Hand-over after the visit to the pool-equipment components maker.

They want a corded robotic pool floor cleaner for owners of small private pools, who now vacuum by hand. It cleans floors of up to 25 m², 2 m deep and sloping up to 15 degrees; walls are not asked for. They plan 20,000 a year on their own assembly lines.

It must run from the poolside box they already build: 24 V DC, 6.25 A at most, two wires, polarity reversed every 16, 25 or 35 seconds. Their 9 m cable is 9.5 mm thick with two 1 mm² cores. The cleaner is rated at 100 W. There is no other signal, so it has to find its way over the floor with that alone, and the owner should be able to adapt its path to the pool.

What they ask for:
- Move about 15 m³ of water an hour and hold back everything over 0.2 mm.
- Carry 0.5 kg of dirt, and not drop it when the power stops.
- Ride over drain covers standing 5 mm proud, and move on slippery tiles.
- Stow, without the loose cable, in 450 x 300 x 300 mm; weigh under 4.5 kg dry.
- Work in chlorinated water up to 35 °C; IPX8 at 2 m, with sealed spaces proof-tested at 0.5 bar.
- Survive being hauled out full by the cable: 200 N with the jerk. Drain within 30 seconds.
- Open for emptying with wet hands and no tools. An 8 mm child's finger probe must not reach the drive, even when the cleaner is open.
- Their service benches must be able to change the motor and the cable.

The maker is a mid-sized firm with press, machining, wire, plastics and rubber shops, and has regular suppliers for castings, motors, seals, electronics, textiles and fasteners.

**Design reasoning**

**Moving without grip**

I start with the force needed to move. I allow 20 N for the loaded cleaner's weight in water. A 15 degree slope then takes 20 x sin 15 = 5.2 N. Drag at 0.33 m/s on about 0.03 m² of front adds 0.5 x 1000 x 0.03 x 0.33² = 1.6 N.

Driven wheels would need a friction coefficient of 6.8 / (20 x cos 15) = 0.35 on tiles that may carry algae, plus a gear train and more shaft seals. The pump must move 15 m³/h anyway, so I let its jet do the pushing and leave all four wheels free.

The box only reverses polarity, so the jet has to change ends with the motor. One pump with a diverter valve would need something to throw the valve. I choose a motor lying lengthwise in the middle, with a through shaft and a propeller at each end. Both have the same hand: one blows its nozzle's flaps open while the other sucks its own shut. The price is an idle propeller churning behind closed flaps.

Each propeller is 57 mm across on an 18 mm hub, with 45 mm pitch. At 3,000 rpm the swept ring of 2,297 mm² times 2.25 m/s gives 18.6 m³/h without slip; I expect 17.5. A 50 mm propeller would stop at 13.8 even without slip. The working propeller should take 0.09 N m, the idle one 0.08 and the two seals 0.025, together 0.195 against the motor's rated 0.2. That margin is thin. The cable drops 0.32 ohm x 4.1 A = 1.3 V, which costs about 5% of speed and still leaves some 16.6 m³/h.

I estimate the jet at 11 N. Six curved louvres in each nozzle turn it 30 degrees, leaving 11 x cos 30 = 9.5 N along the robot. With the nozzle's index upright, the remaining 5.5 N press the robot onto the floor. Turning the nozzle 40 degrees makes 5.5 x sin 40 = 3.5 N of that a side force, 156 mm from the middle: 0.55 N m to curve the path. The owner sets this on a scale. A leaf spring clicks into notches every ten degrees, and the index tab meets the hood at 84 degrees.

**Wheels and the dirt tub**

The thrust acts 125.5 mm above the floor over a 296 mm wheelbase, so it adds 4 N to the front axle's 10 N. Climbing a 5 mm edge then takes 6.4 N with 110 mm wheels; 60 mm wheels would need 9.3 N, nearly all there is. The wheels run wet on 8 mm stainless pins with 0.2 mm of play or more, so there are no bearings to corrode. The body's lowest hard points are screw heads 9.9 mm above the floor. A soft comb reaches down between them and folds over edges.

I stack three layers: a tub on wheels, a filter tray, and a hood with the pump. A filter bag inside one shell would make the owner reach past the pump. Here the hood lifts off and the tub is rinsed.

Water enters through a 128 x 26 mm throat near each end, at about 0.7 m/s when both are open. A sloping flap falls shut on each throat when the pump stops. The 180 micron mesh lies above the tub. If it clogs, the running head of 0.043 bar over 112 x 312 mm already lifts it with 150 N, so its frame has cross ribs 10 mm deep and a rib round the hood holds it down. A choked axial propeller builds up more; that head is to be measured and the ribs worked out for it.

Ten 12 mm square windows in the tub's underside, 1,440 mm² in all, drain it. They carry the same mesh, with rubber flaps below that suction shuts. I expect the tub to empty in about 15 s with clean mesh.

**A dry motor that can be changed**

The brushed motor loses about 37 W. Across the air gap round its can, averaging about 1.2 mm, that would cost some 95 K. A greased, heat-conducting silicone sleeve fills the gap instead. The largest step left is the 2.6 mm housing wall, 37 W x 0.0026 / (0.27 x 0.019) = 19 K, and I expect about 25 K in total. In 35 °C water the can then sits near 60 °C, below the cut-out's 90 °C.

The housing is a tube closed by two like caps with O-rings. At 0.5 bar a cap is pushed off with 0.05 x π x 29.7² = 139 N, or 35 N for each of its four screws. One bore in each cap takes both the shaft seal and the motor's spigot, so the lip runs true to the shaft. Nothing in the pump is glued.

The cable ends in a moulded plug with a collar and plugs in from outside through a neck on the housing. An M20 gland traps the collar, so 200 N goes into about 7.8 mm of engaged thread and not into the contacts. The housing bears up against the hood's saddles, and the hood pulls on two latches with 100 N each if they share evenly. The hook bears about 16 mm from the root of the acetal catch: 100 N x 16 / (35 x 3.2² / 6) = 27 MPa. Each latch pivots under its hook, so the pull does not swing it open. Two foam-filled floats help to hold the cable up; each displaces about 1 N of water.

Behind the motor a ring-shaped board carries the socket, thermal cut-out, and chokes and capacitors that aren't drawn yet. Only two short leads run on to the brushes, and nothing on the board depends on polarity.

**Making 20,000 a year**

At this volume the shaped plastics earn injection moulds.
- Hood, wheels and nozzles are ASA, for the sun. Chassis, tray, ducts and cradle are ABS.
- Housing and caps are PBT-GF30, which takes up little water. Side cores form the housing's bores, so no parting line crosses a seal; the neck is tapped afterwards.
- Propellers are PA6-GF30, moulded round sintered stainless bushes, so the nut clamps metal.
- Tyres are moulded onto their wheels, and the filter frame onto its mesh.
- Rubber flaps and meshes are die-cut. Axle pins are headed and knurled, detent springs stamped, flap springs coiled.
- Motor, bearings, seals, O-rings, gland, socket, cut-out and screws are bought.

**Putting it together**

The sleeve goes onto the motor, the board behind it, and the motor is screwed into its housing. Caps with seals follow, then ducts and propellers. The pump lies in the upturned hood, the lead plugs in through the neck, and the nozzles slide over the ducts. A screwed cradle traps pump and nozzles. Its grate has 5.5 mm gaps, 7.2 mm at most beside the forks. On the chassis, screens, axles, intake flaps and wheels go on first. Once the layers are stacked, the latches enter from below and the drain frames shut their pivot slots. Service runs the same way backwards.

**What holds and what is still to prove**

The model that follows still lacks the board's chokes and capacitors and, of what is asked for below, the current limiter and a way over sharp breaks in the slope; it must not be released without them.

- Supply: the running current is met, about 4.1 A against 6.25 A; the surge at each reversal is not. At 24 V that makes 98 W of the rated 100 W, too close to call before it is tested. The surge will pass 6.25 A: the motor has at most 37 / 4.1² = 2.2 ohm, so from standstill it draws at least 24 / (2.2 + 0.32) = 9.5 A. The board needs a current limiter that works in both polarities and caps the draw below 6.25 A but above 5.5 A, where the box cuts off a stalled motor; its heat and room are to be worked out, and the surge, which must not trip that cut-off, is to be tested with it in place.
- Flow of 15 m³/h: 17.5 expected at full voltage, to be tested.
- Dirt over 0.2 mm: the 180 micron mesh in filter and drains is fine enough; leakage round the frame and under the hood's edge is to be tested.
- 0.5 kg of dirt: met, with roughly 3 litres of tub; holding it at power-off depends on the intake flaps and is to be tested.
- 15 degree slope, 5 mm covers and slippery tiles: the push needs no grip, and slope and covers take 6.8 N and 6.4 N against 9.5 N, or about 8.6 N after the cable's voltage drop; all to be tested, as cable drag is not counted. A cover on the full slope takes 5.2 + 6.4 = 11.6 N, more than the push: unless the cleaner's run carries it over, it needs about 7 N less weight in water, from added foam whose room is to be found. At a sharp break into the slope, 148 x tan 7.5 = 19.5 mm stands up between the axles against 9.9 mm of clearance; a higher belly or skids are to be worked out.
- Covering 25 m² and adapting the path: the nozzles are set by hand, but the coverage is to be tested. The free wheels must creep sideways to steer, so the curve will vary with the floor.
- Stowage: met, 406 x 262 x about 253 mm over the bent cable guard, against 450 x 300 x 300 mm.
- Mass: met on an estimate of 3.9 kg against 4.5 kg.
- IPX8, 0.5 bar and chlorinated water at 35 °C: to be tested.
- 200 N haul: to be tested. The gland sits 63 mm off centre, so until the cleaner tilts, the hood pries on its front edge and each latch takes up to 100 x (172 + 63) / 172 = 137 N, which raises the catch to about 37 MPa.
- Draining in 30 s: to be tested; dirt on the screens will slow it, and if it blocks more than half their area they must grow.
- Opening by hand: no tools, about 25 N expected at each latch, to be tested.
- Finger probe: under 7 mm between louvres and 7.2 mm at the grate keep it out there. Beside the nozzles, past the cradle's ends, an open hood would leave a way about 11 mm wide that doubles back to the propeller, and there is no interlock. Walls on the cradle's ends, 13 mm high, narrow it to about 6.5 mm; probe and flow are to be tested with them in place.
- Changing motor and cable: met, with screws, nuts and one plug; a new motor needs two leads soldered if the old board is kept, and a new cable needs new floats.

The weak spot still open is torque: two propellers on one shaft leave an estimated 0.005 N m below the motor's rating, and a clogged mesh loads them further. Both states are to be measured; above 0.2 N m, the cleaner needs a stronger motor within its 100 W, or propellers with less drag.

design.py (build123d, millimetres) builds the pieces and their assembly, and ends with product, the parts list, where each made piece names the folder of its shop programs. Its other words: bodies: what moves as one, the first standing still; joins: how the copies of a body hold; joints: a tree, each at 0 in the pose drawn; after: joints that move first; holds_by: the pair that keeps a setting, or hand, or load; stops: copies that meet at the end of a range; followers: pushed along until they touch; rolls: how it runs on the floor; springs: their two ends; cables: drawn only; order: each copy with the way it comes from, and how far; show: about six seconds of the product at work; comes_out: pulls right out; along: threaded on before the wire is fixed; beside: lies by the product; bends: pressed aside as the other moves; limbs: a latch, tab or flap that bends as part of its piece; yearly: how many are made in a year; spec: the ratings, loads, sizes and flows of such a product; turn: leaves its place by turning; drives: what moves each axis; tools: tool points with their payload. Part 1 of 3:

FILE: design.py
"""Corded, jet-driven pool floor cleaner. X across, Y along (front at -Y), Z up."""

import functools
import math

from build123d import *


DRAFT, FINE_DRAFT = 1, 0.6
PILOT, PASS, BOSS_D = 2.3, 3.2, 6.6  # for 2.9 tapping screws
BIG_PILOT, BIG_PASS, BIG_BOSS_D = 2.7, 3.9, 7.4  # for 3.5 tapping screws

# Plans: half width, half length, half width at the latches, where that ends, where the slant ends, three corner radii
TUB_PLAN = (96, 196, 123, 49, 80, 44, 30, 22)
FLANGE_PLAN = (72.5, 172.5, 101.2, 41, 68, 28, 10, 10)

# Chassis
FLOOR, SEAM, DECK = 11, 63, 84
TUB_WALL, BILGE_R = 3.5, 19
LIP_IN, LIP_H, LIP_PLAY = 1.5, 2.8, 0.45  # the tray's lip in the tub's rebate
SCALLOPS, SCALLOP_PITCH, SCALLOP_R, SCALLOP_DEPTH = 4, 26, 16, 5.5
POCKET_X, POCKET_W = 96, 56.2
INTAKE_Y, INTAKE_L, INTAKE_W = 153, 128, 26
HINGE_Y, HINGE_Z, THROAT_SLOPE = 170.5, 53, 35
INTAKE_FLAP_L, INTAKE_FLAP_W, INTAKE_FLAP_T, INTAKE_TAIL, INTAKE_OPEN = 41, 134, 2, 6, 60
LUG_X, KEEPER_Y, KEEPER_Z, KEEPER_T = 70.5, 180.5, 55.25, 2.5
DRAIN_X0, DRAIN_X1, DRAIN_W, DRAIN_Z = 66, 107, 84, 15.3
GRILLE_X, GRILLE_L, GRILLE_W, GRILLE_SLOTS, GRILLE_PITCH, SCREEN_LAP = 83.5, 12, 12, 5, 13.6, 2  # 1,440 mm2 of filter mesh drain the body in about 15 s
DRAIN_SCREW_X, DRAIN_SCREW_Y, DRAIN_FRAME_T, DRAIN_FLAP_T, DRAIN_SEAT = 72, 29, 3, 0.8, 0.65
LATCH_SCREW_X, LATCH_SCREW_Y = 102.5, 37  # through the drain frame's ears, beside the latch's pivots
BRUSH_L, BRUSH_BACK, BRUSH_Z, BRUSH_TEETH, TOOTH_W, TOOTH_T = 122, 4, 17, 30, 3, 1
BRUSH_PEGS, PEG_PITCH, PEG_HOLE = 3, 48, 3.4
DIVIDER_X, DIVIDER_Z = 96.5, 48

# Latches
LATCH_W, LATCH_WALL, LATCH_TOP_X, LATCH_HEEL_X, LATCH_OPEN = 55.2, 2.5, 101.7, 98.1, 25
PIVOT_X, PIVOT_Z, PIVOT_D, PIVOT_L = 102, 18, 5, 4
SCOOP_W, SCOOP_X, GRIP_W, GRIP_Z, GRIP_LINES, GRIP_PITCH = 42, 112, 24, 60, 10, 2.2
TAB_W, TAB_BACK, HOOK_X, HOOK_Z = 42, 98.7, 108.5, 62
BEAD_X, BEAD_H, BEAD_W, BEAD_SLOPE = 106, 2, 6, 45  # the latch opens with about 25 N at its top, and takes up a knock of 33 mJ
CATCH_T, FINGER_W, FINGER_T, FINGER_ROOT = 3, 14, 1.5, 119.5
BACKING_RIBS, BACKING_PITCH, BACKING_T, BACKING_H, BACKING_PLAY = 3, 16, 2.4, 22, 0.4  # behind each hook, so that it can't swing out of its latch

# Wheels
WHEEL_X, WHEEL_Y, WHEEL_R, WHEEL_W = 130.5, 148, 55, 26
RIM_R, DISC_Z, WHEEL_WALL, HUB_R, HUB_END, HUB_SEAT, WHEEL_RIBS = 50, -4, 3.5, 7, -23, -6.2, 8
RIB_END_R, GUSSET_R, GUSSET_H = 38, 41, 12
TREADS, TREAD_W, TREAD_L, TREAD_DEPTH = 24, 5.5, 10, 1.6
RING_R0, RING_R1, RING_Z, RING_FLANGE_R, RING_FLANGE_Z = 48.8, 52.2, -2.6, 46.8, -2.4
TRIM_R, TRIM_RIM_R, ARM_W, ARM_WALL, DASH_R0, DASH_R1, DASH_W = 40, 48.3, 26, 1.5, 19, 39, 3
TRIM_HOOK_AT, TRIM_HOOK_W, TRIM_CATCH_Z = 30.5, 5, -11
AXLE_D, AXLE_SEAT_X, AXLE_BOSS_X, AXLE_L, AXLE_GROOVE = 8, 92.4, 107.1, 36.2, 33.7
AXLE_HEAD_D, AXLE_HEAD_T, CLIP_GROOVE_D, CLIP_GROOVE_W = 12, 2.4, 7, 0.95  # the groove takes a DIN 6799 clip
AXLE_GRIP, AXLE_RIB_Y, AXLE_RIB_T, AXLE_RIB_L = 0.04, 9, 2, 12  # the knurl is pressed in warm; two ribs inside carry each boss
WHEEL_PLACES = {"front left": (-1, -1, 171), "rear left": (-1, 1, 76), "front right": (1, -1, 118), "rear right": (1, 1, 130)}  # side, end, angle of the trim's arm from +Y

# Filter tray
TRAY_WALL, TRAY_R, TRAY_FLOOR = 3.5, 17, 78
WINDOW_W, WINDOW_L, WINDOW_R = 124, 324, 20
FRAME_T, FRAME_LAP, FRAME_BORDER, FRAME_RIBS, FRAME_RIB_H, MESH_T, MESH_LAP = 3, 5, 6, 5, 7, 0.2, 3
GRID_X, GRID_L, GRID_W, GRID_RIBS, GRID_PITCH, GRID_RIB = 83, 84, 21, 5, 18, 1.6
CATCH_Y, CATCH_Z, CATCH_W = 70, 70, 10

# Hood: height, half width, half length and corner radius, outside and inside
HOOD_ROWS = [(83.5, 71.5, 171, 26), (85.5, 67, 164, 23), (91, 61.5, 156, 19), (100, 56.5, 150, 17), (112, 52, 144, 16), (124, 48, 138, 15),
             (136, 44, 131, 15), (147, 39, 124.5, 15), (156, 33, 119, 14), (163, 25, 114, 13), (168, 15.5, 109, 10), (170.5, 6, 104, 5)]
ROOM_ROWS = [(80.6, 68.6, 168, 24), (82.8, 64.7, 161.7, 21), (89.1, 58.7, 153.4, 17), (98.9, 53.2, 146.6, 15), (110.9, 48.6, 140.6, 14), (122.9, 44.6, 134.6, 13),
             (134.9, 40.6, 127.6, 13), (145.8, 35.7, 121.2, 13), (154.1, 30.4, 116.4, 12), (160.4, 23.1, 112, 11), (164.7, 14.2, 107.6, 8), (167.3, 5.3, 103.2, 3)]
HOOD_WALL = 3
PRESS_RIB_IN, PRESS_RIB_T, APRON_T = 1.8, 2, 2
GLAND_Y, GLAND_Z, GLAND_BOSS_D, NECK_D = 63, 176.5, 32, 25.6
CREST_END, CREST_W, CREST_Z = -68, 16, 173

# Nozzles; places along the pump's axis count from the robot's middle
PUMP_Z, MOUTH, BORE_R = 125.5, 156, 38
NOZZLE_TURN = 84
COLLAR_BACK, COLLAR_R, COLLAR_BORE, COLLAR_DRAFT = 110, 37.1, 34.9, 0.8
FLUTES, FLUTE_STEP, FLUTE_R, FLUTE_L, FLUTE_DEPTH, INDEX_L, INDEX_H = 3, 22, 7, 25, 1, 21, 6.5
TICKS, TICK_STEP, TICK_AT, TICK_L = 9, 10, 30.5, 5
SLEEVE_BACK, SLEEVE_FLANGE_T, SLEEVE_FLANGE_R, SLEEVE_BORE, SLEEVE_PLATE = 102.2, 3, 37.5, 32.7, 8
NOTCHES, NOTCH_R, NOTCH_DEPTH = 36, 5.7, 0.8
FLAP_R, FLAP_EDGE, FLAP_T, FLAP_GAP, TONGUE_R, TONGUE_Y, TONGUE_W = 32.1, 28.6, 1.8, 0.7, 7, -8.5, 30
SEAT_R, SEAT_EDGE, KEY_L, RELIEF_R = 31.3, 24.4, 4.6, 36
FLAP_HINGE, FLAP_SINK, KNUCKLE_R, KNUCKLE_L, TRUNNION_D, HINGE_PLAY = 27.6, 2.2, 1.5, 10, 2, 0.1
CLAW_X0, CLAW_X1, POST_X, SWING_ROOM = 5.3, 8.3, 13.5, 4.2
LOUVRES, LOUVRE_PITCH, LOUVRE_Y, LOUVRE_IN, LOUVRE_OUT = 6, 8.2, 3, 4, 40  # they turn the jet by 30 degrees, and no slot passes a child's finger
LOUVRE_T, LOUVRE_TIP_T, LOUVRE_SINK, TIE_T, SHUT_OFF = 1.3, 1, 0.6, 1.4, 3
WIRE_D, COIL_R, COILS, COIL_PITCH, COIL_X, COIL_LEG, COIL_REACH, COIL_KINK_R = 0.4, 1.4, 9, 0.42, 8.8, 3.4, 165, 0.6
FLAP_SIDES = {"left": (210, 80), "right": (330, 80), "bottom": (270, 60)}  # where the hinge lies, how far the flap opens

# Pump
POD_END, POD_BORE, POD_DRAFT, POD_WALL, POD_FLANGE_R, BULKHEAD_T = 78, 27.85, 0.52, 2.6, 32.2, 3
GROOVE_R, GROOVE_L, SPIGOT_R, SPIGOT_L = 29.7, 3.4, 27.7, 7
CAP_SCREW_R, CAP_T, EAR_L = 33, 3, 11
SADDLE_Y, SADDLE_R = 37.5, 31.2
NECK_TOP, CUP_FLOOR, CUP_TOP, CUP_D, GLAND_THREAD_D, GLAND_THREAD_L, GLAND_TAP_D = 49.8, 30.5, 39, 16.4, 20, 9, 18.5
MOTOR_D, MOTOR_L, CAN_WALL, MOTOR_SCREW_R, SHIELD_T, SPIGOT_H = 52, 104, 3.5, 19, 9, 4
SHAFT_D, SHAFT_END_D, SHAFT_FLAT, SHAFT_STEP, SHAFT_TIP = 8, 6, 2.5, 99, 120
SEAL_D, SEAL_T, NOSE_R, NOSE_H = 16, 7, 10.7, 12.5
CUFF_R, CUFF_T, HEAT_GROOVES, HEAT_GROOVE_W, HEAT_WEB = 23.5, 1, 36, 2, 0.5
FOOT_R, FOOT_Z, FOOT_T = 21, 10, 2.5
DUCT_LIP, DUCT_L, DUCT_BORE, DUCT_R = 100, 20, 29.8, 32.4
PROP_R, PROP_HUB_R, PROP_L, PROP_PITCH, BLADES, BLADE_SPAN, BLADE_CAMBER, BLADE_ROOT_T, BLADE_T = 28.5, 9, 12, 45, 3, 46, 1.4, 2.9, 1.6
BUSH_D, BUSH_FLATS, BUSH_HEX_L = 9.4, 12.5, 4
BOARD_D, BOARD_HOLE_D, BOARD_T, BOARD_GAP, LEAD_X, LEAD_Y = 52, 22, 1.6, 7, 17, 13
SOCKET_R, SOCKET_L, SOCKET_W, SOCKET_DEPTH, SOCKET_PITCH, SOCKET_LUG_X, SOCKET_LUG_Y = 13.5, 13.1, 10, 6, 5, 5.5, 10  # XT30PW
CUTOUT_X, CUTOUT_Y, CUTOUT_PITCH, CUTOUT_L, CUTOUT_W, CUTOUT_T = -8.5, 17, 4.8, 20, 7.5, 3.6
CRADLE_Z, CRADLE_T, RAIL_X0, RAIL_X1, CRADLE_SCREW_X, CRADLE_SCREW_Y = 108, 2.5, 36, 48.5, 44, 70
END_WALL_Z, END_WALL_FOOT, END_WALL_TIP = 121, 48, 44  # the outer edge follows the hood's inside
FORK_Y, FORK_T, FORK_R, FORK_Z, SADDLE_T, SADDLE_Z = 107.6, 3.8, 35.5, 84.5, 3.6, 83
GRATE_Z, GRATE_H, GRATE_BARS, GRATE_PITCH, GRATE_T = 87, 3.5, 27, 7.5, 2
SPRING_T, SPRING_W, SPRING_ROOT, SPRING_SEAT, SPRING_BEND_R, SPRING_RISE = 0.8, 6, 32, 85.4, 4.8, 35  # the detent holds about 0.35 N m

# Cable
CABLE_D, GUARD_Z, GUARD_BEND_R, GUARD_BEND, GUARD_TURNS, GUARD_RING_L = 9.5, 207, 36, 74, 6, 10
FLOAT_D, FLOAT_L, FLOAT_WALL, FLOAT_LAP_L, FLOAT_GAP, PLUG_D = 38, 105, 2, 66, 10, 26

SUB, AND = Mode.SUBTRACT, Mode.INTERSECT
ENDS = (1, -1)


def sin(degrees):
    return math.sin(math.radians(degrees))


def cos(degrees):
    return math.cos(math.radians(degrees))


def tan(degrees):
    return math.tan(math.radians(degrees))


def up(z):
    return Plane.XY.offset(z)


def down(z):
    """A sketch plane that faces down; its y is the piece's -y."""
    return Plane((0, 0, z), x_dir=(1, 0, 0), z_dir=(0, 0, -1))


def corners(x, y):
    return [(a * x, b * y) for a in ENDS for b in ENDS]


def row(count, pitch):
    """Even steps about zero."""
    return [(k - (count - 1) / 2) * pitch for k in range(count)]


def outline(plan, inset=0.0):
    """The plan of tub, tray and hood flange, wider at the latches."""
    half_w, half_l, bulge, bulge_y, waist_y, corner_r, bulge_r, waist_r = plan
    slide = inset * math.tan(math.atan2(bulge - half_w, waist_y - bulge_y) / 2)
    quarter = [(bulge - inset, bulge_y - slide), (half_w - inset, waist_y - slide), (half_w - inset, half_l - inset)]
    half = quarter + [(-x, y) for x, y in reversed(quarter)]
    with BuildSketch() as sketch:
        Polygon(*half, *[(-x, -y) for x, y in half], align=None)
        for (_, y), radius in zip(quarter, (bulge_r - inset, waist_r + inset, corner_r - inset)):
            fillet([v for v in sketch.vertices() if abs(abs(v.Y) - y) < 1e-6], radius)
    return sketch.face()


def polygon(points, plane=Plane.XY):
    return plane * Face(Wire.make_polygon(points))


def turn(*points, mode=Mode.ADD):
    """Revolves a profile of (radius, z) about Z."""
    return revolve(polygon(points, Plane.XZ), Axis.Z, mode=mode)


def block(x0, x1, y0, y1, z0, z1):
    return Solid.make_box(abs(x1 - x0), abs(y1 - y0), abs(z1 - z0), Plane((min(x0, x1), min(y0, y1), min(z0, z1))))


def rod(diameter, start, way, length, draft=0.0):
    """A cylinder, or a cone that narrows along its way."""
    plane = Plane(start, z_dir=way)
    return Solid.make_cone(diameter / 2, diameter / 2 - length * tan(draft), length, plane) if draft else Solid.make_cylinder(diameter / 2, length, plane)


def pad(x0, x1, y0, y1, z0, z1, draft=FINE_DRAFT):
    """A block that narrows from z0 to z1."""
    less = abs(z1 - z0) * tan(draft)
    (x0, x1), (y0, y1) = sorted((x0, x1)), sorted((y0, y1))
    return Solid.make_loft([Wire.make_polygon([(x0 + k, y0 + k, z), (x1 - k, y0 + k, z), (x1 - k, y1 - k, z), (x0 + k, y1 - k, z)]) for z, k in ((z0, 0), (z1, less))], True)


def ring_of(count, *shapes, start=0.0):
    """Copies at even steps about Z."""
    return [shape.rotate(Axis.Z, start + k * 360 / count) for k in range(count) for shape in shapes]


def four_of(shape):
    """A feature at all four corners."""
    return ring_of(2, shape, shape.mirror(Plane.YZ))


# ---------------------------------------------------------------- chassis

THROAT_TOP = Plane((0, HINGE_Y, HINGE_Z), x_dir=(1, 0, 0), z_dir=(0, -sin(THROAT_SLOPE), cos(THROAT_SLOPE)))
DRAIN_SCREWS = [(x, s * y) for x, y in ((DRAIN_SCREW_X, DRAIN_SCREW_Y), (LATCH_SCREW_X, LATCH_SCREW_Y)) for s in ENDS]


@functools.cache
def tub_body(inset):
    """The tub's skin (0), or what lies so far inside it."""
    with BuildPart() as body:
        extrude(down(SEAM) * outline(TUB_PLAN, inset), SEAM - FLOOR - inset, taper=DRAFT)
        fillet(body.faces().sort_by(Axis.Z)[0].edges(), BILGE_R - inset)
        # finger scallops in both ends
        out = (SCALLOP_R + BILGE_R - SCALLOP_DEPTH) * cos(45)
        run = 45
        for k in range(SCALLOPS):
            start = ((k - (SCALLOPS - 1) / 2) * SCALLOP_PITCH, TUB_PLAN[1] - 0.6 - BILGE_R + out - run * cos(45), FLOOR + BILGE_R - out - run * cos(45))
            add(ring_of(2, rod(2 * (SCALLOP_R + inset), start, (0, 1, 1), 2 * run)), mode=SUB)
        # latch pockets, drain recesses and the brush channel
        flare = (SEAM - FLOOR) * tan(FINE_DRAFT) + inset
        add(ring_of(2, pad(POCKET_X - flare, 140, -POCKET_W / 2 - flare, POCKET_W / 2 + flare, FLOOR - 1, SEAM + 1)), mode=SUB)
        add(ring_of(2, pad(DRAIN_X0 - inset, DRAIN_X1 + inset, -DRAIN_W / 2 - inset, DRAIN_W / 2 + inset, FLOOR - 1, DRAIN_Z + inset, DRAFT)), mode=SUB)
        wall = inset * 0.7
        add(pad(-BRUSH_L / 2 - 0.5 - wall, BRUSH_L / 2 + 0.5 + wall, -BRUSH_BACK / 2 - 0.4 - wall, BRUSH_BACK / 2 + 0.4 + wall, FLOOR - 1, BRUSH_Z + wall), mode=SUB)
        # intake throats, cut off at the flaps' slope
        wall = inset * 0.85
        throat = pad(-INTAKE_L / 2 - wall, INTAKE_L / 2 + wall, INTAKE_Y - INTAKE_W / 2 - wall, INTAKE_Y + INTAKE_W / 2 + wall, FLOOR - 1, SEAM - 2, DRAFT)
        add(ring_of(2, throat.split(THROAT_TOP.offset(0 if inset else 1), Keep.BOTTOM)), mode=SUB)
    return body.part


def rim_band(inner, outer, z0, z1):
    """A band between two insets that runs round the seam and the latch pockets."""
    with BuildPart() as band:
        for inset, mode in ((outer, Mode.ADD), (inner, SUB)):
            with BuildSketch(up(z0)):
                add(outline(TUB_PLAN, inset))
                with Locations(*[(s * (POCKET_X + 20), 0) for s in ENDS]):
                    Rectangle(40 + 2 * inset, POCKET_W + 2 * inset, mode=SUB)
            extrude(amount=z1 - z0, mode=mode)
    return band.part


def pivot_slots():
    """Slots for the latches' trunnions, open below."""
    half = PIVOT_D / 2 + 0.15
    with BuildPart() as slot:
        with BuildSketch(Plane.XZ.offset(-POCKET_W / 2 + 1)):
            with Locations((PIVOT_X, PIVOT_Z - 4)):
                SlotCenterToCenter(8, 2 * half, rotation=90)
        extrude(amount=-PIVOT_L - 1.2)
    return four_of(slot.solid())


def drain_pilots():
    return ring_of(2, *[rod(PILOT, (x, y, DRAIN_Z), (0, 0, 1), 8.5) for x, y in DRAIN_SCREWS])


@functools.cache
def make_chassis():
    with BuildPart() as chassis:
        add(tub_body(0))
        add(tub_body(TUB_WALL), mode=SUB)
        add(rim_band(TUB_WALL + 1, LIP_IN, SEAM - LIP_H - 0.2, SEAM + 1), mode=SUB)
        # axle bosses with three gussets each
        root = TUB_PLAN[0] - 1.5
        with BuildPart(mode=Mode.PRIVATE) as boss:
            add(rod(14.6, (root, WHEEL_Y, WHEEL_R), (1, 0, 0), AXLE_BOSS_X - root, 3))
            for angle in (0, 180, 270):
                plane = Plane((0, WHEEL_Y, WHEEL_R), x_dir=(1, 0, 0), z_dir=(0, -sin(angle), cos(angle)))
                extrude(polygon([(root - 1, 6), (AXLE_BOSS_X - 2, 6), (root + 1, 14), (root - 1, 14)], plane), 1, both=True)
        add(four_of(boss.solid()))
        add(four_of(rod(AXLE_D - AXLE_GRIP, (AXLE_SEAT_X - 2, WHEEL_Y, WHEEL_R), (1, 0, 0), 20)), mode=SUB)
        with BuildPart(mode=Mode.PRIVATE) as ribs:
            add([pad(AXLE_SEAT_X - AXLE_RIB_L, TUB_PLAN[0], y - AXLE_RIB_T / 2 - 0.3, y + AXLE_RIB_T / 2 + 0.3, FLOOR, SEAM - LIP_H - 1) for y in (WHEEL_Y - AXLE_RIB_Y, WHEEL_Y + AXLE_RIB_Y)])
            add(tub_body(TUB_WALL / 2), mode=AND)
        add([copy for solid in ribs.solids() for copy in four_of(solid)])
        # ribs in the latch pockets back the hood's hooks
        face = TAB_BACK - BACKING_PLAY
        backing = polygon([(POCKET_X - 1, SEAM), (face, SEAM), (face - 0.1, SEAM - 7), (POCKET_X - 1, SEAM - BACKING_H)], Plane.XZ)
        backing = (extrude(backing, BACKING_T, both=True, mode=Mode.PRIVATE) & pad(POCKET_X - 2, face + 1, -BACKING_T / 2, BACKING_T / 2, SEAM, SEAM - BACKING_H)).solid()
        add(ring_of(2, *[backing.translate((0, y, 0)) for y in row(BACKING_RIBS, BACKING_PITCH)]))
        # housings of the latch pivots
        add(four_of(pad(PIVOT_X - 5.2, PIVOT_X + 5.2, POCKET_W / 2 + 1.5, POCKET_W / 2 + PIVOT_L + 2.6, DRAIN_Z + 1, PIVOT_Z + 5)))
        add(pivot_slots(), mode=SUB)
        # each pocket's back wall runs on down as the stop for the open latch's heel
        face = POCKET_X - (SEAM - DRAIN_Z - 1) * tan(FINE_DRAFT)
        add(ring_of(2, pad(POCKET_X - TUB_WALL, face, 0.2 - POCKET_W / 2, POCKET_W / 2 - 0.2, DRAIN_Z, DRAIN_Z - DRAIN_FRAME_T)))
        # dividers across the bulges
        with BuildPart(mode=Mode.PRIVATE) as divider:
            add(pad(DIVIDER_X - 1.1, DIVIDER_X + 1.1, POCKET_W / 2 + 1, TUB_PLAN[4] + 10, FLOOR, DIVIDER_Z))
            add(tub_body(TUB_WALL / 2), mode=AND)
        add(four_of(divider.solid()))
        # forks, keeper bosses and stop ribs of the intake flaps
        stop_z = HINGE_Z - INTAKE_TAIL * sin(INTAKE_OPEN - THROAT_SLOPE)
        with BuildPart(mode=Mode.PRIVATE) as fork:
            for side in ENDS:
                add(pad(LUG_X - 3, LUG_X + 1, HINGE_Y + side * 1.9, HINGE_Y + side * 4.5, FLOOR, KEEPER_Z))
            add(pad(INTAKE_L / 2 + 1, LUG_X - 1.5, HINGE_Y - 4.4, HINGE_Y - 1.7, FLOOR, HINGE_Z - 3.6))  # webs to the throat and to the boss
            add(pad(LUG_X - 2.6, LUG_X + 0.6, HINGE_Y + 3, KEEPER_Y - 1.5, FLOOR, KEEPER_Z - 0.5))
            add(pad(LUG_X - 2.6, LUG_X, HINGE_Y - 3, KEEPER_Y - 2, FLOOR, HINGE_Z - INTAKE_FLAP_T - 0.05))
            add(rod(BOSS_D + 0.4, (LUG_X, KEEPER_Y, FLOOR), (0, 0, 1), KEEPER_Z - FLOOR, FINE_DRAFT))
            add(pad(SCALLOP_PITCH - 1.2, SCALLOP_PITCH + 1.2, INTAKE_Y + INTAKE_W / 2 + 0.3, HINGE_Y + INTAKE_TAIL + 1.5, FLOOR, stop_z))
            add(tub_body(TUB_WALL / 2), mode=AND)
        add([copy for solid in fork.solids() for copy in four_of(solid)])
        add([rod(PILOT + 0.1, (x, y, KEEPER_Z), (0, 0, -1), 20, FINE_DRAFT) for x, y in corners(LUG_X, KEEPER_Y)], mode=SUB)
        # drain grilles and their screw bosses
        add(ring_of(2, *[rod(BOSS_D, (x, y, DRAIN_Z + 1), (0, 0, 1), 9.5, DRAFT) for x, y in DRAIN_SCREWS]))
        add(drain_pilots(), mode=SUB)
        with BuildSketch(up(DRAIN_Z - 1)):
            with Locations((GRILLE_X, 0), (-GRILLE_X, 0)):
                with GridLocations(0, GRILLE_PITCH, 1, GRILLE_SLOTS):
                    Rectangle(GRILLE_L, GRILLE_W)
        extrude(amount=TUB_WALL + 1.5, mode=SUB)
        # holes for the brush's pegs
        with BuildSketch(up(BRUSH_Z - 1)):
            with GridLocations(PEG_PITCH, 0, BRUSH_PEGS, 1):
                Rectangle(PEG_HOLE, PEG_HOLE)
        extrude(amount=5, mode=SUB)
    return chassis.part


@functools.cache
def make_intake_flap():
    """Hinge along X through the origin; the flap lies toward -Y on its seat, z = 0."""
    with BuildPart() as flap:
        with BuildSketch():
            with Locations((0, (INTAKE_TAIL - INTAKE_FLAP_L) / 2)):
                RectangleRounded(INTAKE_FLAP_W, INTAKE_FLAP_L + INTAKE_TAIL, 1.5)
        extrude(amount=INTAKE_FLAP_T - 0.2)
        add(rod(2 * INTAKE_FLAP_T, (-LUG_X - 2, 0, 0), (1, 0, 0), 2 * LUG_X + 4))
        # raised border and middle rib
        with BuildSketch(up(1)):
            with Locations((0, -INTAKE_FLAP_L / 2 - 1.5)):
                Rectangle(INTAKE_FLAP_W - 3, INTAKE_FLAP_L - 6)
                with GridLocations(INTAKE_FLAP_W / 2 - 2.25, 0, 2, 1):
                    Rectangle(INTAKE_FLAP_W / 2 - 3.75, INTAKE_FLAP_L - 9, mode=SUB)
        extrude(amount=2)
    return flap.part


@functools.cache
def make_flap_keeper():
    """A bar whose two fingers shut the forks over the flap's pivots; origin between its screws."""
    with BuildPart() as keeper:
        with BuildSketch() as plan:
            with Locations((0, 0.5)):
                Rectangle(2 * LUG_X + 8, 6.6)
            with Locations(*[(s * (LUG_X + 0.6), (HINGE_Y - KEEPER_Y - 4) / 2) for s in ENDS]):
                Rectangle(6.8, KEEPER_Y - HINGE_Y + 4)
            fillet(plan.vertices(), 1)
            with GridLocations(2 * LUG_X, 0, 2, 1):
                Circle(PASS / 2, mode=SUB)
        extrude(amount=KEEPER_T)
    return keeper.part


@functools.cache
def latch_body(inset):
    """The latch follows the section of tub and tray."""
    wall_x, back = TUB_PLAN[2] - inset, LATCH_HEEL_X - 4 * inset
    with BuildPart() as body:
        with BuildSketch(Plane.XZ) as section:
            Polygon((back, FLOOR + inset), (wall_x - 0.9, FLOOR + inset + 0.3), (wall_x, SEAM), (wall_x - 0.4, DECK - inset - 0.2), (back, DECK - inset + 0.1), align=None)
            fillet(section.vertices().sort_by(Axis.Y)[1], BILGE_R - inset)
            fillet(section.vertices().sort_by(Axis.Y)[-2], TRAY_R - inset)
        extrude(amount=LATCH_W, both=True)
        half = LATCH_W / 2 - inset
        extrude(polygon([(80, -half - 0.3), (130, -half + 0.2), (130, half - 0.2), (80, half + 0.3)]), 100, dir=(0, 0, 1), mode=AND)
    return body.part


def latch_scoop():
    with BuildPart() as scoop:
        with BuildSketch(up(DECK - 9)) as plan:
            Polygon((90, -SCOOP_W / 2 - 5), (SCOOP_X, -SCOOP_W / 2 + 3), (SCOOP_X, SCOOP_W / 2 - 3), (90, SCOOP_W / 2 + 5), align=None)
            fillet(plan.vertices().group_by(Axis.X)[-1], 9)
        extrude(amount=20)
    return scoop.part


def latch_slot():
    """The eye of the spring finger, in which the hook's bead clicks."""
    return pad(BEAD_X - 1.7, HOOK_X + 0.3, -BEAD_W / 2 - 0.5, BEAD_W / 2 + 0.5, HOOK_Z + 4, HOOK_Z - 1)


@functools.cache
def make_latch():
    """Drawn shut, on the right side."""
    with BuildPart() as latch:
        add(latch_body(0))
        add(latch_body(LATCH_WALL), mode=SUB)
        extrude(polygon([(90, PIVOT_Z + 5), (LATCH_HEEL_X, PIVOT_Z + 5), (LATCH_TOP_X, PIVOT_Z + 20), (LATCH_TOP_X, DECK + 1), (90, DECK + 1)], Plane.XZ), LATCH_W, both=True, mode=SUB)
        add(latch_scoop(), mode=SUB)
        # catch over the hood's hook
        low = HOOK_Z + 0.15
        extrude(polygon([(PIVOT_X, low + 0.3), (PIVOT_X + 0.6, low), (TUB_PLAN[2] - 1.5, low - 0.2), (TUB_PLAN[2] - 1.5, low + CATCH_T), (PIVOT_X, low + CATCH_T - 0.2)], Plane.XZ), LATCH_W / 2 - 1.5, both=True)
        # spring finger in the catch: an eye, a lead-in under its tip, a thinned back and a slit on each side
        add(latch_slot(), mode=SUB)
        extrude(polygon([(PIVOT_X - 1, low - 1), (BEAD_X - 1.8, low - 1), (BEAD_X - 1.8, low - 0.05), (PIVOT_X - 1, low + 1.1)], Plane.XZ), FINGER_W / 2 + 0.5, both=True, mode=SUB)
        extrude(polygon([(PIVOT_X - 1, low + FINGER_T), (FINGER_ROOT, low + FINGER_T + 0.2), (FINGER_ROOT, low + 4), (PIVOT_X - 1, low + 4)], Plane.XZ), FINGER_W / 2 + 0.5, both=True, mode=SUB)
        for side in ENDS:
            slit = [(PIVOT_X - 1, FINGER_W / 2 - 0.2), (FINGER_ROOT, FINGER_W / 2), (FINGER_ROOT, FINGER_W / 2 + 1.6), (PIVOT_X - 1, FINGER_W / 2 + 1.8)]
            extrude(polygon([(x, side * y) for x, y in slit], up(low - 1)), 5, dir=(0, 0, 1), mode=SUB)
        for side in ENDS:
            add(rod(PIVOT_D, (PIVOT_X, side * (LATCH_W / 2 - 1), PIVOT_Z), (0, side, 0), PIVOT_L + 1))
        # ribbed triangle for the thumb
        for k in range(GRIP_LINES):
            z, half = GRIP_Z - k * GRIP_PITCH, GRIP_W / 2 * (1 - 0.1 * k)
            add(block(TUB_PLAN[2] - 1.5, TUB_PLAN[2] - (SEAM - z) * tan(DRAFT) + 0.45, -half, half, z - 0.5, z + 0.5))
    return latch.part


GRILLE_SPAN = (GRILLE_SLOTS - 1) * GRILLE_PITCH + GRILLE_W


@functools.cache
def make_drain_screen():
    """Filter mesh, welded onto the grille, keeps the dirt in as the body drains."""
    with BuildPart() as screen:
        with BuildSketch():
            RectangleRounded(GRILLE_L + 2 * SCREEN_LAP, GRILLE_SPAN + 2 * SCREEN_LAP, 1)
        extrude(amount=MESH_T)
    return screen.part


@functools.cache
def make_drain_flap():
    """Shut by the pump's suction; the water bends it open when the robot is lifted out."""
    heel, tip = DRAIN_X0 + 1, GRILLE_X + GRILLE_L / 2 + 1.7
    with BuildPart() as flap:
        with BuildSketch():
            with Locations(((heel + tip) / 2, 0)):
                RectangleRounded(tip - heel, GRILLE_SPAN + 3, 1)
            with Locations(*[(DRAIN_SCREW_X, s * DRAIN_SCREW_Y) for s in ENDS]):
                Circle(PASS / 2, mode=SUB)
        extrude(amount=DRAIN_FLAP_T)
    return flap.part


@functools.cache
def make_drain_frame():
    """Clamps the drain flap; its screwed ears shut the latch's pivot slots."""
    with BuildPart() as frame:
        with BuildSketch():
            with Locations(((DRAIN_X0 + DRAIN_X1) / 2, 0)):
                RectangleRounded(DRAIN_X1 - DRAIN_X0 - 0.8, DRAIN_W - 0.8, 1.5)
            with Locations((POCKET_X, 0)):
                Rectangle(2 * (POCKET_X - GRILLE_X), POCKET_W + 0.6, mode=SUB)
            with Locations((GRILLE_X + 0.5, 0)):
                RectangleRounded(GRILLE_L + 4.4, GRILLE_SPAN + 5, 1, mode=SUB)
            with Locations(*DRAIN_SCREWS):
                Circle(PASS / 2, mode=SUB)
        extrude(amount=DRAIN_FRAME_T)
        add(block(DRAIN_X0, GRILLE_X, -GRILLE_SPAN / 2 - 2.5, GRILLE_SPAN / 2 + 2.5, DRAIN_FRAME_T - DRAIN_SEAT, DRAIN_FRAME_T + 1), mode=SUB)
    return frame.part


@functools.cache
def make_brush_bar():
    """Soft teeth that reach the floor, and fold over an edge with about 1 N; three barbed pegs plug the tub's holes."""
    back_z, roof_z, half = FLOOR + 0.5, BRUSH_Z + TUB_WALL * 0.7 + 0.15, PEG_HOLE / 2 - 0.05
    with BuildPart() as brush:
        add(block(-BRUSH_L / 2, BRUSH_L / 2, -BRUSH_BACK / 2, BRUSH_BACK / 2, back_z, BRUSH_Z))
        with BuildSketch(Plane.XZ):
            with Locations((0, BRUSH_Z / 2)):
                with GridLocations((BRUSH_L - TOOTH_W - 1) / (BRUSH_TEETH - 1), 0, BRUSH_TEETH, 1):
                    RectangleRounded(TOOTH_W, BRUSH_Z, 0.6)
        extrude(amount=TOOTH_T / 2, both=True)
        barb = [(half, BRUSH_Z - 1), (half, roof_z), (half + 0.7, roof_z), (half + 0.7, roof_z + 0.8), (half - 0.8, roof_z + 4)]
        for at in row(BRUSH_PEGS, PEG_PITCH):
            extrude(polygon([(at + x, z) for x, z in barb] + [(at - x, z) for x, z in reversed(barb)], Plane.XZ), half, both=True)
    return brush.part


# ---------------------------------------------------------------- wheels: outer face at z = 0, the trim's arm along +X


@functools.cache
def make_axle_pin():
    """Knurled where it is pressed into its boss; the knurl is drawn plain."""
    r, head, groove = AXLE_D / 2, AXLE_HEAD_D / 2, CLIP_GROOVE_D / 2
    with BuildPart() as pin:
        turn((0, -AXLE_HEAD_T), (head - 0.3, -AXLE_HEAD_T), (head, 0.3 - AXLE_HEAD_T), (head, 0), (r, 0), (r, AXLE_GROOVE), (groove, AXLE_GROOVE), (groove, AXLE_GROOVE + CLIP_GROOVE_W),
             (r, AXLE_GROOVE + CLIP_GROOVE_W), (r, AXLE_L - 0.4), (r - 0.4, AXLE_L), (0, AXLE_L))
    return pin.part


RIM_EDGE = [(RIM_R, DISC_Z), (RIM_R + 0.4, 1.5 - WHEEL_W), (RIM_R + 1.1, 1.5 - WHEEL_W), (RIM_R + 1.2, -WHEEL_W)]  # where wheel and tyre meet


def tyre_keys():
    """Ribs on the rim that key the overmoulded tyre."""
    return ring_of(TREADS // 2, pad(RIM_R - 0.8, RIM_R + 0.9, -1.2, 1.2, 1.5 - WHEEL_W, DISC_Z - 3))


@functools.cache
def make_wheel():
    inner, bore = DISC_Z - WHEEL_WALL, AXLE_D / 2 + 0.1
    with BuildPart() as wheel:
        turn((bore + 0.4, HUB_SEAT), (8.6, HUB_SEAT), (8.8, DISC_Z), *RIM_EDGE, (RIM_R - 2.8, -WHEEL_W), (RIM_R - 3.4, inner - 1), (RIM_R - 4.4, inner),
             (12.5, inner), (HUB_R + 0.5, inner - 2.5), (HUB_R, HUB_END), (bore + 0.6, HUB_END), (bore + 0.15, HUB_END + 0.5), (bore, HUB_SEAT - 0.4))
        # star of ribs round the hub, and small gussets at the rim
        for profile in ([(HUB_R - 1, inner + 0.5), (RIB_END_R, inner + 0.5), (RIB_END_R, inner), (HUB_R - 1, HUB_END + 1)],
                        [(GUSSET_R, inner + 1), (RIM_R - 1, inner + 1), (RIM_R - 1, inner - GUSSET_H), (GUSSET_R, inner)]):
            with BuildPart(mode=Mode.PRIVATE) as rib:
                extrude(polygon(profile, Plane.XZ), 1, both=True)
                add(pad(0, RIM_R, -0.85, 0.85, inner + 1, HUB_END), mode=AND)
            add(ring_of(WHEEL_RIBS, rib.solid(), start=180 / WHEEL_RIBS))
        add(tyre_keys())
        # sockets for the hub trim's hooks
        x0, x1 = TRIM_HOOK_AT - TRIM_HOOK_W / 2 - 0.2, TRIM_HOOK_AT + TRIM_HOOK_W / 2 + 0.2
        add(four_of(pad(x0 - 1, x1 + 1, TRIM_HOOK_AT + 0.85, TRIM_HOOK_AT + 2.4, inner + 1, TRIM_CATCH_Z)))
        add(four_of(block(x0, x1, TRIM_HOOK_AT - 1.6, TRIM_HOOK_AT + 0.8, DISC_Z + 1, inner - 0.5)), mode=SUB)
    return wheel.part


@functools.cache
def make_tyre():
    mid = -WHEEL_W / 2
    with BuildPart() as tyre:
        with BuildSketch(Plane.XZ) as section:
            with BuildLine():
                Polyline((WHEEL_R - 1, -WHEEL_W), *reversed(RIM_EDGE), (RIM_R, RING_Z), (RING_R1 + 0.1, RING_Z), (RING_R1 + 0.1, 0), (WHEEL_R - 1, 0))
                ThreePointArc((WHEEL_R - 1, 0), (WHEEL_R, mid), (WHEEL_R - 1, -WHEEL_W))
            make_face()
            fillet(section.vertices().group_by(Axis.X)[-1], 1.2)
        revolve(axis=Axis.Z)
        add(tyre_keys(), mode=SUB)
        # two staggered rows of notches, open to the sides
        floor = WHEEL_R - TREAD_DEPTH
        for edge, way, start in ((0, -1, 0), (-WHEEL_W, 1, 180 / TREADS)):
            add(ring_of(TREADS, pad(floor - 0.3, WHEEL_R + 2, -TREAD_W / 2, TREAD_W / 2, edge - way, edge + way * TREAD_L, 2), start=start), mode=SUB)
    return tyre.part


def dash_plan(play=0.0):
    with BuildSketch() as plan:
        with Locations(((DASH_R0 + DASH_R1) / 2, 0)):
            SlotOverall(DASH_R1 - DASH_R0 + 2 * play, DASH_W + 2 * play)
    return plan.face()


@functools.cache
def make_tyre_ring():
    """Lies in the tyre's rebate under the hub trim; its spoke clocks it."""
    with BuildPart() as ring:
        turn((RING_FLANGE_R, DISC_Z), (RIM_R - 0.3, DISC_Z), (RIM_R - 0.3, RING_Z), (RING_R1, RING_Z), (RING_R1, -0.1), (RING_R1 - 0.4, 0.3),
             (RING_R0 + 0.4, 0.3), (RING_R0, -0.1), (RING_R0, RING_FLANGE_Z), (RING_FLANGE_R, RING_FLANGE_Z))
        add(block(DASH_R0 - 1.5, RING_FLANGE_R + 1, -3, 3, DISC_Z, RING_FLANGE_Z))
        extrude(up(RING_FLANGE_Z) * dash_plan(), 0.3 - RING_FLANGE_Z)
    return ring.part


def arm_plan(inset=0.0):
    with BuildSketch() as plan:
        SlotCenterPoint((RIM_R / 2, 0), (RIM_R, 0), ARM_W - 2 * inset)
        Circle(TRIM_RIM_R - inset, mode=AND)
    return plan.face()


@functools.cache
def make_hub_trim():
    with BuildPart() as trim:
        turn((TRIM_R, DISC_Z), (TRIM_RIM_R, DISC_Z), (TRIM_RIM_R, 0), (TRIM_RIM_R - 1.2, 0), (TRIM_R, DISC_Z + 1))
        extrude(up(DISC_Z) * arm_plan(), -DISC_Z, taper=DRAFT)
        extrude(up(DISC_Z) * arm_plan(ARM_WALL + 0.2), -DISC_Z - ARM_WALL, mode=SUB)
        turn((RING_FLANGE_R - 0.5, DISC_Z), (RING_R1, DISC_Z), (RING_R1, RING_FLANGE_Z), (RING_FLANGE_R - 0.5, RING_FLANGE_Z), mode=SUB)
        extrude(up(DISC_Z) * dash_plan(0.1), 1 - DISC_Z, mode=SUB)
        # four hooks through the wheel's disc
        y, catch = TRIM_HOOK_AT + 0.7, TRIM_CATCH_Z - 0.1
        barb = [(y, catch), (y + 0.7, catch), (y + 0.7, catch - 0.5), (y - 0.3, catch - 2.6), (y - 1.3, catch - 2.6)]
        hook = polygon([(y - 1.4, DISC_Z + 0.5), (y, DISC_Z + 0.5), *barb], Plane.YZ.offset(TRIM_HOOK_AT))
        taper = pad(TRIM_HOOK_AT - TRIM_HOOK_W / 2, TRIM_HOOK_AT + TRIM_HOOK_W / 2, y - 3, y + 3, DISC_Z + 1, catch - 3)
        add(four_of((extrude(hook, TRIM_HOOK_W, both=True, mode=Mode.PRIVATE) & taper).solid()))
    return trim.part


# ---------------------------------------------------------------- filter tray

CATCHES = [Location((s * WINDOW_W / 2, y), 90 - 90 * s) for s in ENDS for y in (CATCH_Y, -CATCH_Y)] + [Location((0, s * WINDOW_L / 2), 90 * s) for s in ENDS]  # x points outward


@functools.cache
def tray_body(inset):
    with BuildPart() as body:
        extrude(up(SEAM) * outline(TUB_PLAN, inset), DECK - SEAM - inset, taper=DRAFT)
        fillet(body.faces().sort_by(Axis.Z)[-1].edges(), TRAY_R - inset)
        extrude(down(DECK + 1) * outline(FLANGE_PLAN, -0.45 - inset), DECK + 1 - TRAY_FLOOR + inset, taper=DRAFT, mode=SUB)
        flare = (DECK + 2 - SEAM) * tan(FINE_DRAFT) + inset
        add(ring_of(2, pad(POCKET_X - flare, 140, -POCKET_W / 2 - flare, POCKET_W / 2 + flare, DECK + 2, SEAM - 1)), mode=SUB)
    return body.part


@functools.cache
def make_filter_tray():
    under = TRAY_FLOOR - TRAY_WALL
    with BuildPart() as tray:
        add(tray_body(0))
        add(tray_body(TRAY_WALL), mode=SUB)
        add(rim_band(TRAY_WALL - 0.1, LIP_IN + LIP_PLAY, SEAM - LIP_H, SEAM + 0.5))
        with BuildSketch(up(under - 1)):
            RectangleRounded(WINDOW_W, WINDOW_L, WINDOW_R)
        extrude(amount=TRAY_WALL + 2, mode=SUB)
        # lugs under the window's edge for the mesh frame's hooks
        add([place * pad(0.05, 2.2, -CATCH_W / 2 - 3, CATCH_W / 2 + 3, under + 0.5, CATCH_Z) for place in CATCHES])
        # grid of ribs in the wings
        with BuildSketch(up(TRAY_FLOOR - 0.5)):
            with GridLocations(2 * GRID_X, 0, 2, 1):
                Rectangle(GRID_RIB, GRID_L)
                with GridLocations(0, GRID_PITCH, 1, GRID_RIBS):
                    Rectangle(GRID_W, GRID_RIB)
        extrude(amount=3.2)
    return tray.part


def window_plan(grow):
    with BuildSketch() as plan:
        RectangleRounded(WINDOW_W + 2 * grow, WINDOW_L + 2 * grow, WINDOW_R + grow)
    return plan.face()


@functools.cache
def make_mesh():
    """Woven polyester, 180 micron openings, drawn as a plain sheet."""
    with BuildPart() as mesh:
        extrude(window_plan(MESH_LAP - FRAME_BORDER), MESH_T)
    return mesh.part


def frame_windows():
    """Windows over the barbs, through which the mould forms them."""
    return [place * pad(-0.3, 1.6, -CATCH_W / 2 - 0.3, CATCH_W / 2 + 0.3, FRAME_T + 1, CATCH_Z - TRAY_FLOOR - 0.1) for place in CATCHES]


@functools.cache
def make_mesh_frame():
    catch = CATCH_Z - TRAY_FLOOR - 0.1
    with BuildPart() as frame:
        with BuildSketch():
            add(window_plan(FRAME_LAP))
            add(window_plan(-FRAME_BORDER), mode=SUB)
            Rectangle(3, WINDOW_L)
            with GridLocations(0, WINDOW_L / (FRAME_RIBS + 1), 1, FRAME_RIBS):
                Rectangle(WINDOW_W, 3)
        extrude(amount=FRAME_T)
        # deep cross ribs bear the suction on a clogged mesh
        with BuildSketch(down(0)):
            with GridLocations(0, WINDOW_L / (FRAME_RIBS + 1), 1, FRAME_RIBS):
                Rectangle(WINDOW_W - 1.2, 3)
        extrude(amount=FRAME_RIB_H, taper=DRAFT)
        add(make_mesh(), mode=SUB)
        hook = polygon([(-2, 0.5), (-0.1, 0.5), (-0.1, catch), (0.7, catch), (0.7, catch - 0.5), (-0.6, catch - 3), (-1.7, catch - 3)], Plane.XZ)
        hook = (extrude(hook, CATCH_W, both=True, mode=Mode.PRIVATE) & pad(-4, 4, -CATCH_W / 2, CATCH_W / 2, 1, catch - 4)).solid()
        add([place * hook for place in CATCHES])
        add(frame_windows(), mode=SUB)
    return frame.part


# ---------------------------------------------------------------- hood


@functools.cache
def hood_dome(share):
    """The hood's outside (0), its inside (1), or a surface between them."""
    with BuildPart() as dome:
        for outer, inner in zip(HOOD_ROWS, ROOM_ROWS):
            z, half_w, half_l, radius = (a + share * (b - a) for a, b in zip(outer, inner))
            with BuildSketch(up(z)):
                RectangleRounded(2 * half_w, 2 * half_l, radius)
        loft()
    return dome.part

@functools.cache
def hood_body(share):
    """Flange, dome, crest rib and gland boss as one solid."""
    inset = share * HOOD_WALL
    with BuildPart() as body:
        extrude(up(TRAY_FLOOR) * outline(FLANGE_PLAN, inset), DECK - TRAY_FLOOR - inset, taper=DRAFT)
        add(hood_dome(share))
        with BuildPart(mode=Mode.PRIVATE) as crest:
            with BuildSketch(up(CREST_Z - 10)):
                with Locations((0, (GLAND_Y + CREST_END) / 2)):
                    SlotOverall(GLAND_Y - CREST_END - 2 * inset + 1, CREST_W - 2 * inset + 1, rotation=90)
            extrude(amount=10 - inset, taper=3)
            if not share:
                fillet(crest.faces().sort_by(Axis.Z)[-1].edges(), 2)
        add(crest.part)
        with BuildPart(mode=Mode.PRIVATE) as boss:
            add(rod(GLAND_BOSS_D + 1.5 - 2 * inset, (0, GLAND_Y, GLAND_Z - 16), (0, 0, 1), 16 - inset, 3))
            if not share:
                fillet(boss.faces().sort_by(Axis.Z)[-1].edges(), 1.5)
        add(boss.part)
    return body.part


def nozzle_bores():
    return [rod(2 * BORE_R + 1.2, (0, s * (MOUTH + 10), PUMP_Z), (0, -s, 0), MOUTH + 18 - COLLAR_BACK, FINE_DRAFT) for s in ENDS]


@functools.cache
def make_hood():
    edge = FLANGE_PLAN[2]
    with BuildPart() as hood:
        add(hood_body(0))
        add(hood_body(1), mode=SUB)
        # saddles on the motor housing, and the cradle's bosses
        with BuildPart(mode=Mode.PRIVATE) as ribs:
            add([pad(-45, 45, y - 1, y + 1, GLAND_Z, PUMP_Z + 14) for y in (SADDLE_Y, -SADDLE_Y)])
            add(rod(2 * SADDLE_R, (0, -POD_END, PUMP_Z), (0, 1, 0), 2 * POD_END), mode=SUB)
            add(four_of(rod(BIG_BOSS_D + 0.6, (CRADLE_SCREW_X, CRADLE_SCREW_Y, CRADLE_Z + 32), (0, 0, -1), 32, FINE_DRAFT)))
            add(four_of(pad(CRADLE_SCREW_X + 2, 60, CRADLE_SCREW_Y - 0.95, CRADLE_SCREW_Y + 0.95, CRADLE_Z + 22, CRADLE_Z + 1)))
            add(hood_body(0.5), mode=AND)
        add(ribs.part)
        # a rib all round holds the mesh frame down on the tray against the suction
        with BuildPart(mode=Mode.PRIVATE) as press:
            extrude(up(TRAY_FLOOR + FRAME_T) * window_plan(PRESS_RIB_IN + PRESS_RIB_T), 12, taper=-DRAFT)
            extrude(up(TRAY_FLOOR + FRAME_T) * window_plan(PRESS_RIB_IN), 12, taper=DRAFT, mode=SUB)
            add(hood_body(0.5), mode=AND)
        add(press.part)
        # an apron behind each tab stands on the tray and shuts the latch pocket off
        reach = POCKET_W / 2 + 0.6
        with BuildPart(mode=Mode.PRIVATE) as apron:
            add(block(POCKET_X - 0.2 - APRON_T, edge - 1, -reach - APRON_T, reach + APRON_T, TRAY_FLOOR, DECK - 2))
            add(block(POCKET_X - 0.2, edge, -reach, reach, TRAY_FLOOR, DECK), mode=SUB)
        add(ring_of(2, apron.solid()))
        add([rod(BIG_PILOT + 0.1, (x, y, CRADLE_Z), (0, 0, 1), 14, FINE_DRAFT) for x, y in corners(CRADLE_SCREW_X, CRADLE_SCREW_Y)], mode=SUB)
        add(rod(NECK_D + 0.4, (0, GLAND_Y, GLAND_Z - 5), (0, 0, 1), 6), mode=SUB)
        add(nozzle_bores(), mode=SUB)
        # hooked tabs, each with a bead that clicks into its latch
        with BuildPart(mode=Mode.PRIVATE) as tab:
            hook = [(PIVOT_X + 2, HOOK_Z), (HOOK_X, HOOK_Z - 0.5), (HOOK_X, HOOK_Z - 2.4), (HOOK_X - 3, HOOK_Z - 3.4), (TAB_BACK + 0.8, HOOK_Z - 3.4), (TAB_BACK, HOOK_Z - 2)]
            extrude(polygon([(TAB_BACK - 0.4, DECK - 2), (edge - 0.5, DECK - 2), (edge - 0.1, TRAY_FLOOR), (edge + 0.15, HOOK_Z), *hook], Plane.XZ), TAB_W / 2, both=True)
            foot = BEAD_X - 1.9
            bead = [(foot, HOOK_Z - 1), (foot, HOOK_Z - 0.1), (foot + (BEAD_H + 0.1) / tan(BEAD_SLOPE), HOOK_Z + BEAD_H), (HOOK_X, HOOK_Z + 0.1), (HOOK_X, HOOK_Z - 1)]
            extrude(polygon(bead, Plane.XZ), BEAD_W / 2, both=True)
        add(ring_of(2, tab.solid()))
        # the mark that the nozzle's scale is read against
        inner, outer = (hood_dome(0).find_intersection_points(Axis((0, MOUTH, PUMP_Z + BORE_R + rise), (0, -1, 0)))[0][0] + Vector(0, 0.1, 0.2) for rise in (1.2, 3.6))
        add(ring_of(2, rod(1.2, inner, outer - inner, (outer - inner).length)), mode=SUB)
    return hood.part


# ---------------------------------------------------------------- nozzles: the mouth at z = 0, facing +Z, the index toward +Y

HINGES = {side: Rot(0, 0, angle + 90) * Pos(0, -FLAP_HINGE, -FLAP_SINK) for side, (angle, _) in FLAP_SIDES.items()}  # x along the hinge, y toward the middle
SLEEVE_L, COLLAR_L = MOUTH - SLEEVE_BACK, MOUTH - COLLAR_BACK
COIL_L, COIL_KINK = (COILS + COIL_REACH / 360) * COIL_PITCH, COIL_REACH - 90
HEEL_Y, LUG_Z = FLAP_HINGE - FLAP_EDGE, FLAP_SINK - KEY_L
COIL_HOOK_Y = HEEL_Y - WIRE_D / 2  # the moving leg lies against the flap's heel
COIL_ARM = (COIL_R * sin(COIL_REACH) - COIL_KINK_R * (1 - cos(COIL_KINK)) - COIL_HOOK_Y) / sin(COIL_KINK)
COIL_TOE = 0.9


def mouth_plan(radius, edge):
    """Round above, three flats below."""
    with BuildSketch() as plan:
        Circle(radius)
        for angle, _ in FLAP_SIDES.values():
            with PolarLocations(edge + 10, 1, angle):
                Rectangle(20, 80, mode=SUB)
    return plan.face()


def heel_step(side):
    """How far over its hinge the heel of an open flap lands."""
    swing = FLAP_SIDES[side][1]
    return HEEL_Y * sin(swing) + FLAP_SINK * cos(swing)


def claw_planes():
    """Where the section of each of a hinge's two claws starts."""
    return [Plane.YZ.offset(x) for x in (CLAW_X0, -CLAW_X1)]


@functools.cache
def make_nozzle_collar():
    lean = COLLAR_L * tan(FINE_DRAFT)
    with BuildPart() as collar:
        turn((COLLAR_BORE + lean + 0.4, -COLLAR_L), (COLLAR_R + COLLAR_L * tan(COLLAR_DRAFT), -COLLAR_L), (COLLAR_R, -0.2), (COLLAR_R - 0.2, 0), (COLLAR_BORE + 0.1, 0),
             (COLLAR_BORE + 0.05, -KEY_L), (COLLAR_BORE + lean, 0.6 - COLLAR_L))
        # finger flutes with round ends
        with BuildPart(mode=Mode.PRIVATE) as flute:
            with BuildSketch(Plane.XZ):
                SlotCenterToCenter(2 * (FLUTE_L - FLUTE_R / 2), 2 * FLUTE_R, rotation=90)
                split(bisect_by=Plane.YZ)
            revolve(axis=Axis.Z)
        flute = Pos(0, COLLAR_R + FLUTE_R - FLUTE_DEPTH) * Rot(COLLAR_DRAFT, 0, 0) * flute.solid()
        add([flute.rotate(Axis.Z, s * k * FLUTE_STEP) for s in ENDS for k in range(1, FLUTES + 1)], mode=SUB)
        # ticks of the steering scale, 0 to 40 degrees each way
        tick = block(-0.5, 0.5, COLLAR_R + TICK_AT * tan(COLLAR_DRAFT) - 0.15, COLLAR_R + 2, -TICK_AT, -TICK_AT - TICK_L)
        add([tick.rotate(Axis.Z, (k - TICKS // 2) * TICK_STEP) for k in range(TICKS)], mode=SUB)
        # index tab with a flared root
        with BuildPart(mode=Mode.PRIVATE) as index:
            for z, more in ((-0.5, 0), (-INDEX_L, 0.3)):
                with BuildSketch(up(z)):
                    half = [(4.5, COLLAR_R - 1), (2.1, COLLAR_R + 1.6), (1.3, COLLAR_R + INDEX_H - 0.6), (0.7, COLLAR_R + INDEX_H)]
                    Polygon(*[(x + more, y + more) for x, y in half], *[(-x - more, y + more) for x, y in reversed(half)], align=None)
            loft(ruled=True)
            split(bisect_by=Plane((0, COLLAR_R - 1, 0.1 - INDEX_L), z_dir=(0, -sin(3), cos(3))))
        add(index.part)
        # relief for the flaps' corners, and the key that clocks the sleeve
        add([hinge * block(-30, 30, -SWING_ROOM, 2.4, heel_step(side), 3) & rod(2 * RELIEF_R, (0, 0, -KEY_L), (0, 0, 1), 6) for side, hinge in HINGES.items()], mode=SUB)
        add(pad(-1.4, 1.4, COLLAR_BORE - 0.9, COLLAR_BORE + 0.5, -KEY_L, 0, DRAFT))
        # a flat face beside each hinge, with two lugs that shut the sleeve's claws over the trunnions
        for side, hinge in HINGES.items():
            step, nose = heel_step(side) - 0.05, -TRUNNION_D / 2 - 1.5 * HINGE_PLAY
            with BuildPart(mode=Mode.PRIVATE) as face:
                add([pad(-20, 20, -12, -SWING_ROOM, LUG_Z, FLAP_SINK, DRAFT), block(-CLAW_X1, CLAW_X1, -12, -FLAP_SINK, LUG_Z, step)])
                for plane in claw_planes():
                    extrude(polygon([(-FLAP_SINK - 0.1, LUG_Z), (nose, LUG_Z), (nose, 0.4), (nose - 0.5, 0.4), (-FLAP_SINK - 0.1, step)], plane), CLAW_X1 - CLAW_X0, dir=(1, 0, 0))
            add(hinge * face.solid() & rod(2 * COLLAR_BORE + 1, (0, 0, -KEY_L), (0, 0, 1), KEY_L))
    return collar.part


def claw_windows():
    """Under each claw, the mould's core comes through the plate."""
    r, flare = TRUNNION_D / 2, SLEEVE_PLATE * tan(DRAFT)
    return [hinge * pad(s * (CLAW_X0 - flare), s * (CLAW_X1 + flare), -r - flare, r + HINGE_PLAY + flare, r + HINGE_PLAY - SLEEVE_PLATE, r + HINGE_PLAY, DRAFT) for hinge in HINGES.values() for s in ENDS]


def louvre_side(y, side):
    """Start, middle and end, in y and z, of a louvre's hollow face (1) or its back (-1)."""
    radius = (SLEEVE_PLATE - LOUVRE_SINK) / (sin(LOUVRE_OUT) - sin(LOUVRE_IN))
    spots = []
    for share in (0, 0.5, 1):
        angle, off = LOUVRE_IN + share * (LOUVRE_OUT - LOUVRE_IN), side * (LOUVRE_T + share * (LOUVRE_TIP_T - LOUVRE_T)) / 2
        spots.append((LOUVRE_Y + y + radius * (cos(LOUVRE_IN) - cos(angle)) + off * cos(angle), radius * (sin(angle) - sin(LOUVRE_IN)) - SLEEVE_PLATE - off * sin(angle) * bool(share)))
    return spots


def louvre_shadows():
    """What lies under each louvre: here the mould's core comes up through the plate."""
    shadows, foot = [], -SLEEVE_PLATE - 0.5
    for y in row(LOUVRES, LOUVRE_PITCH):
        middle, (tip_y, tip_z) = louvre_side(y, 0), louvre_side(y, 1)[-1]
        section = [(middle[0][0], foot), *middle, (tip_y, tip_z), (tip_y + (tip_z - foot) * tan(SHUT_OFF), foot)]
        shadows.append(Solid.extrude(polygon(section, Plane.YZ.offset(-SEAT_R - 1)), (2 * SEAT_R + 2, 0, 0)))
    return shadows
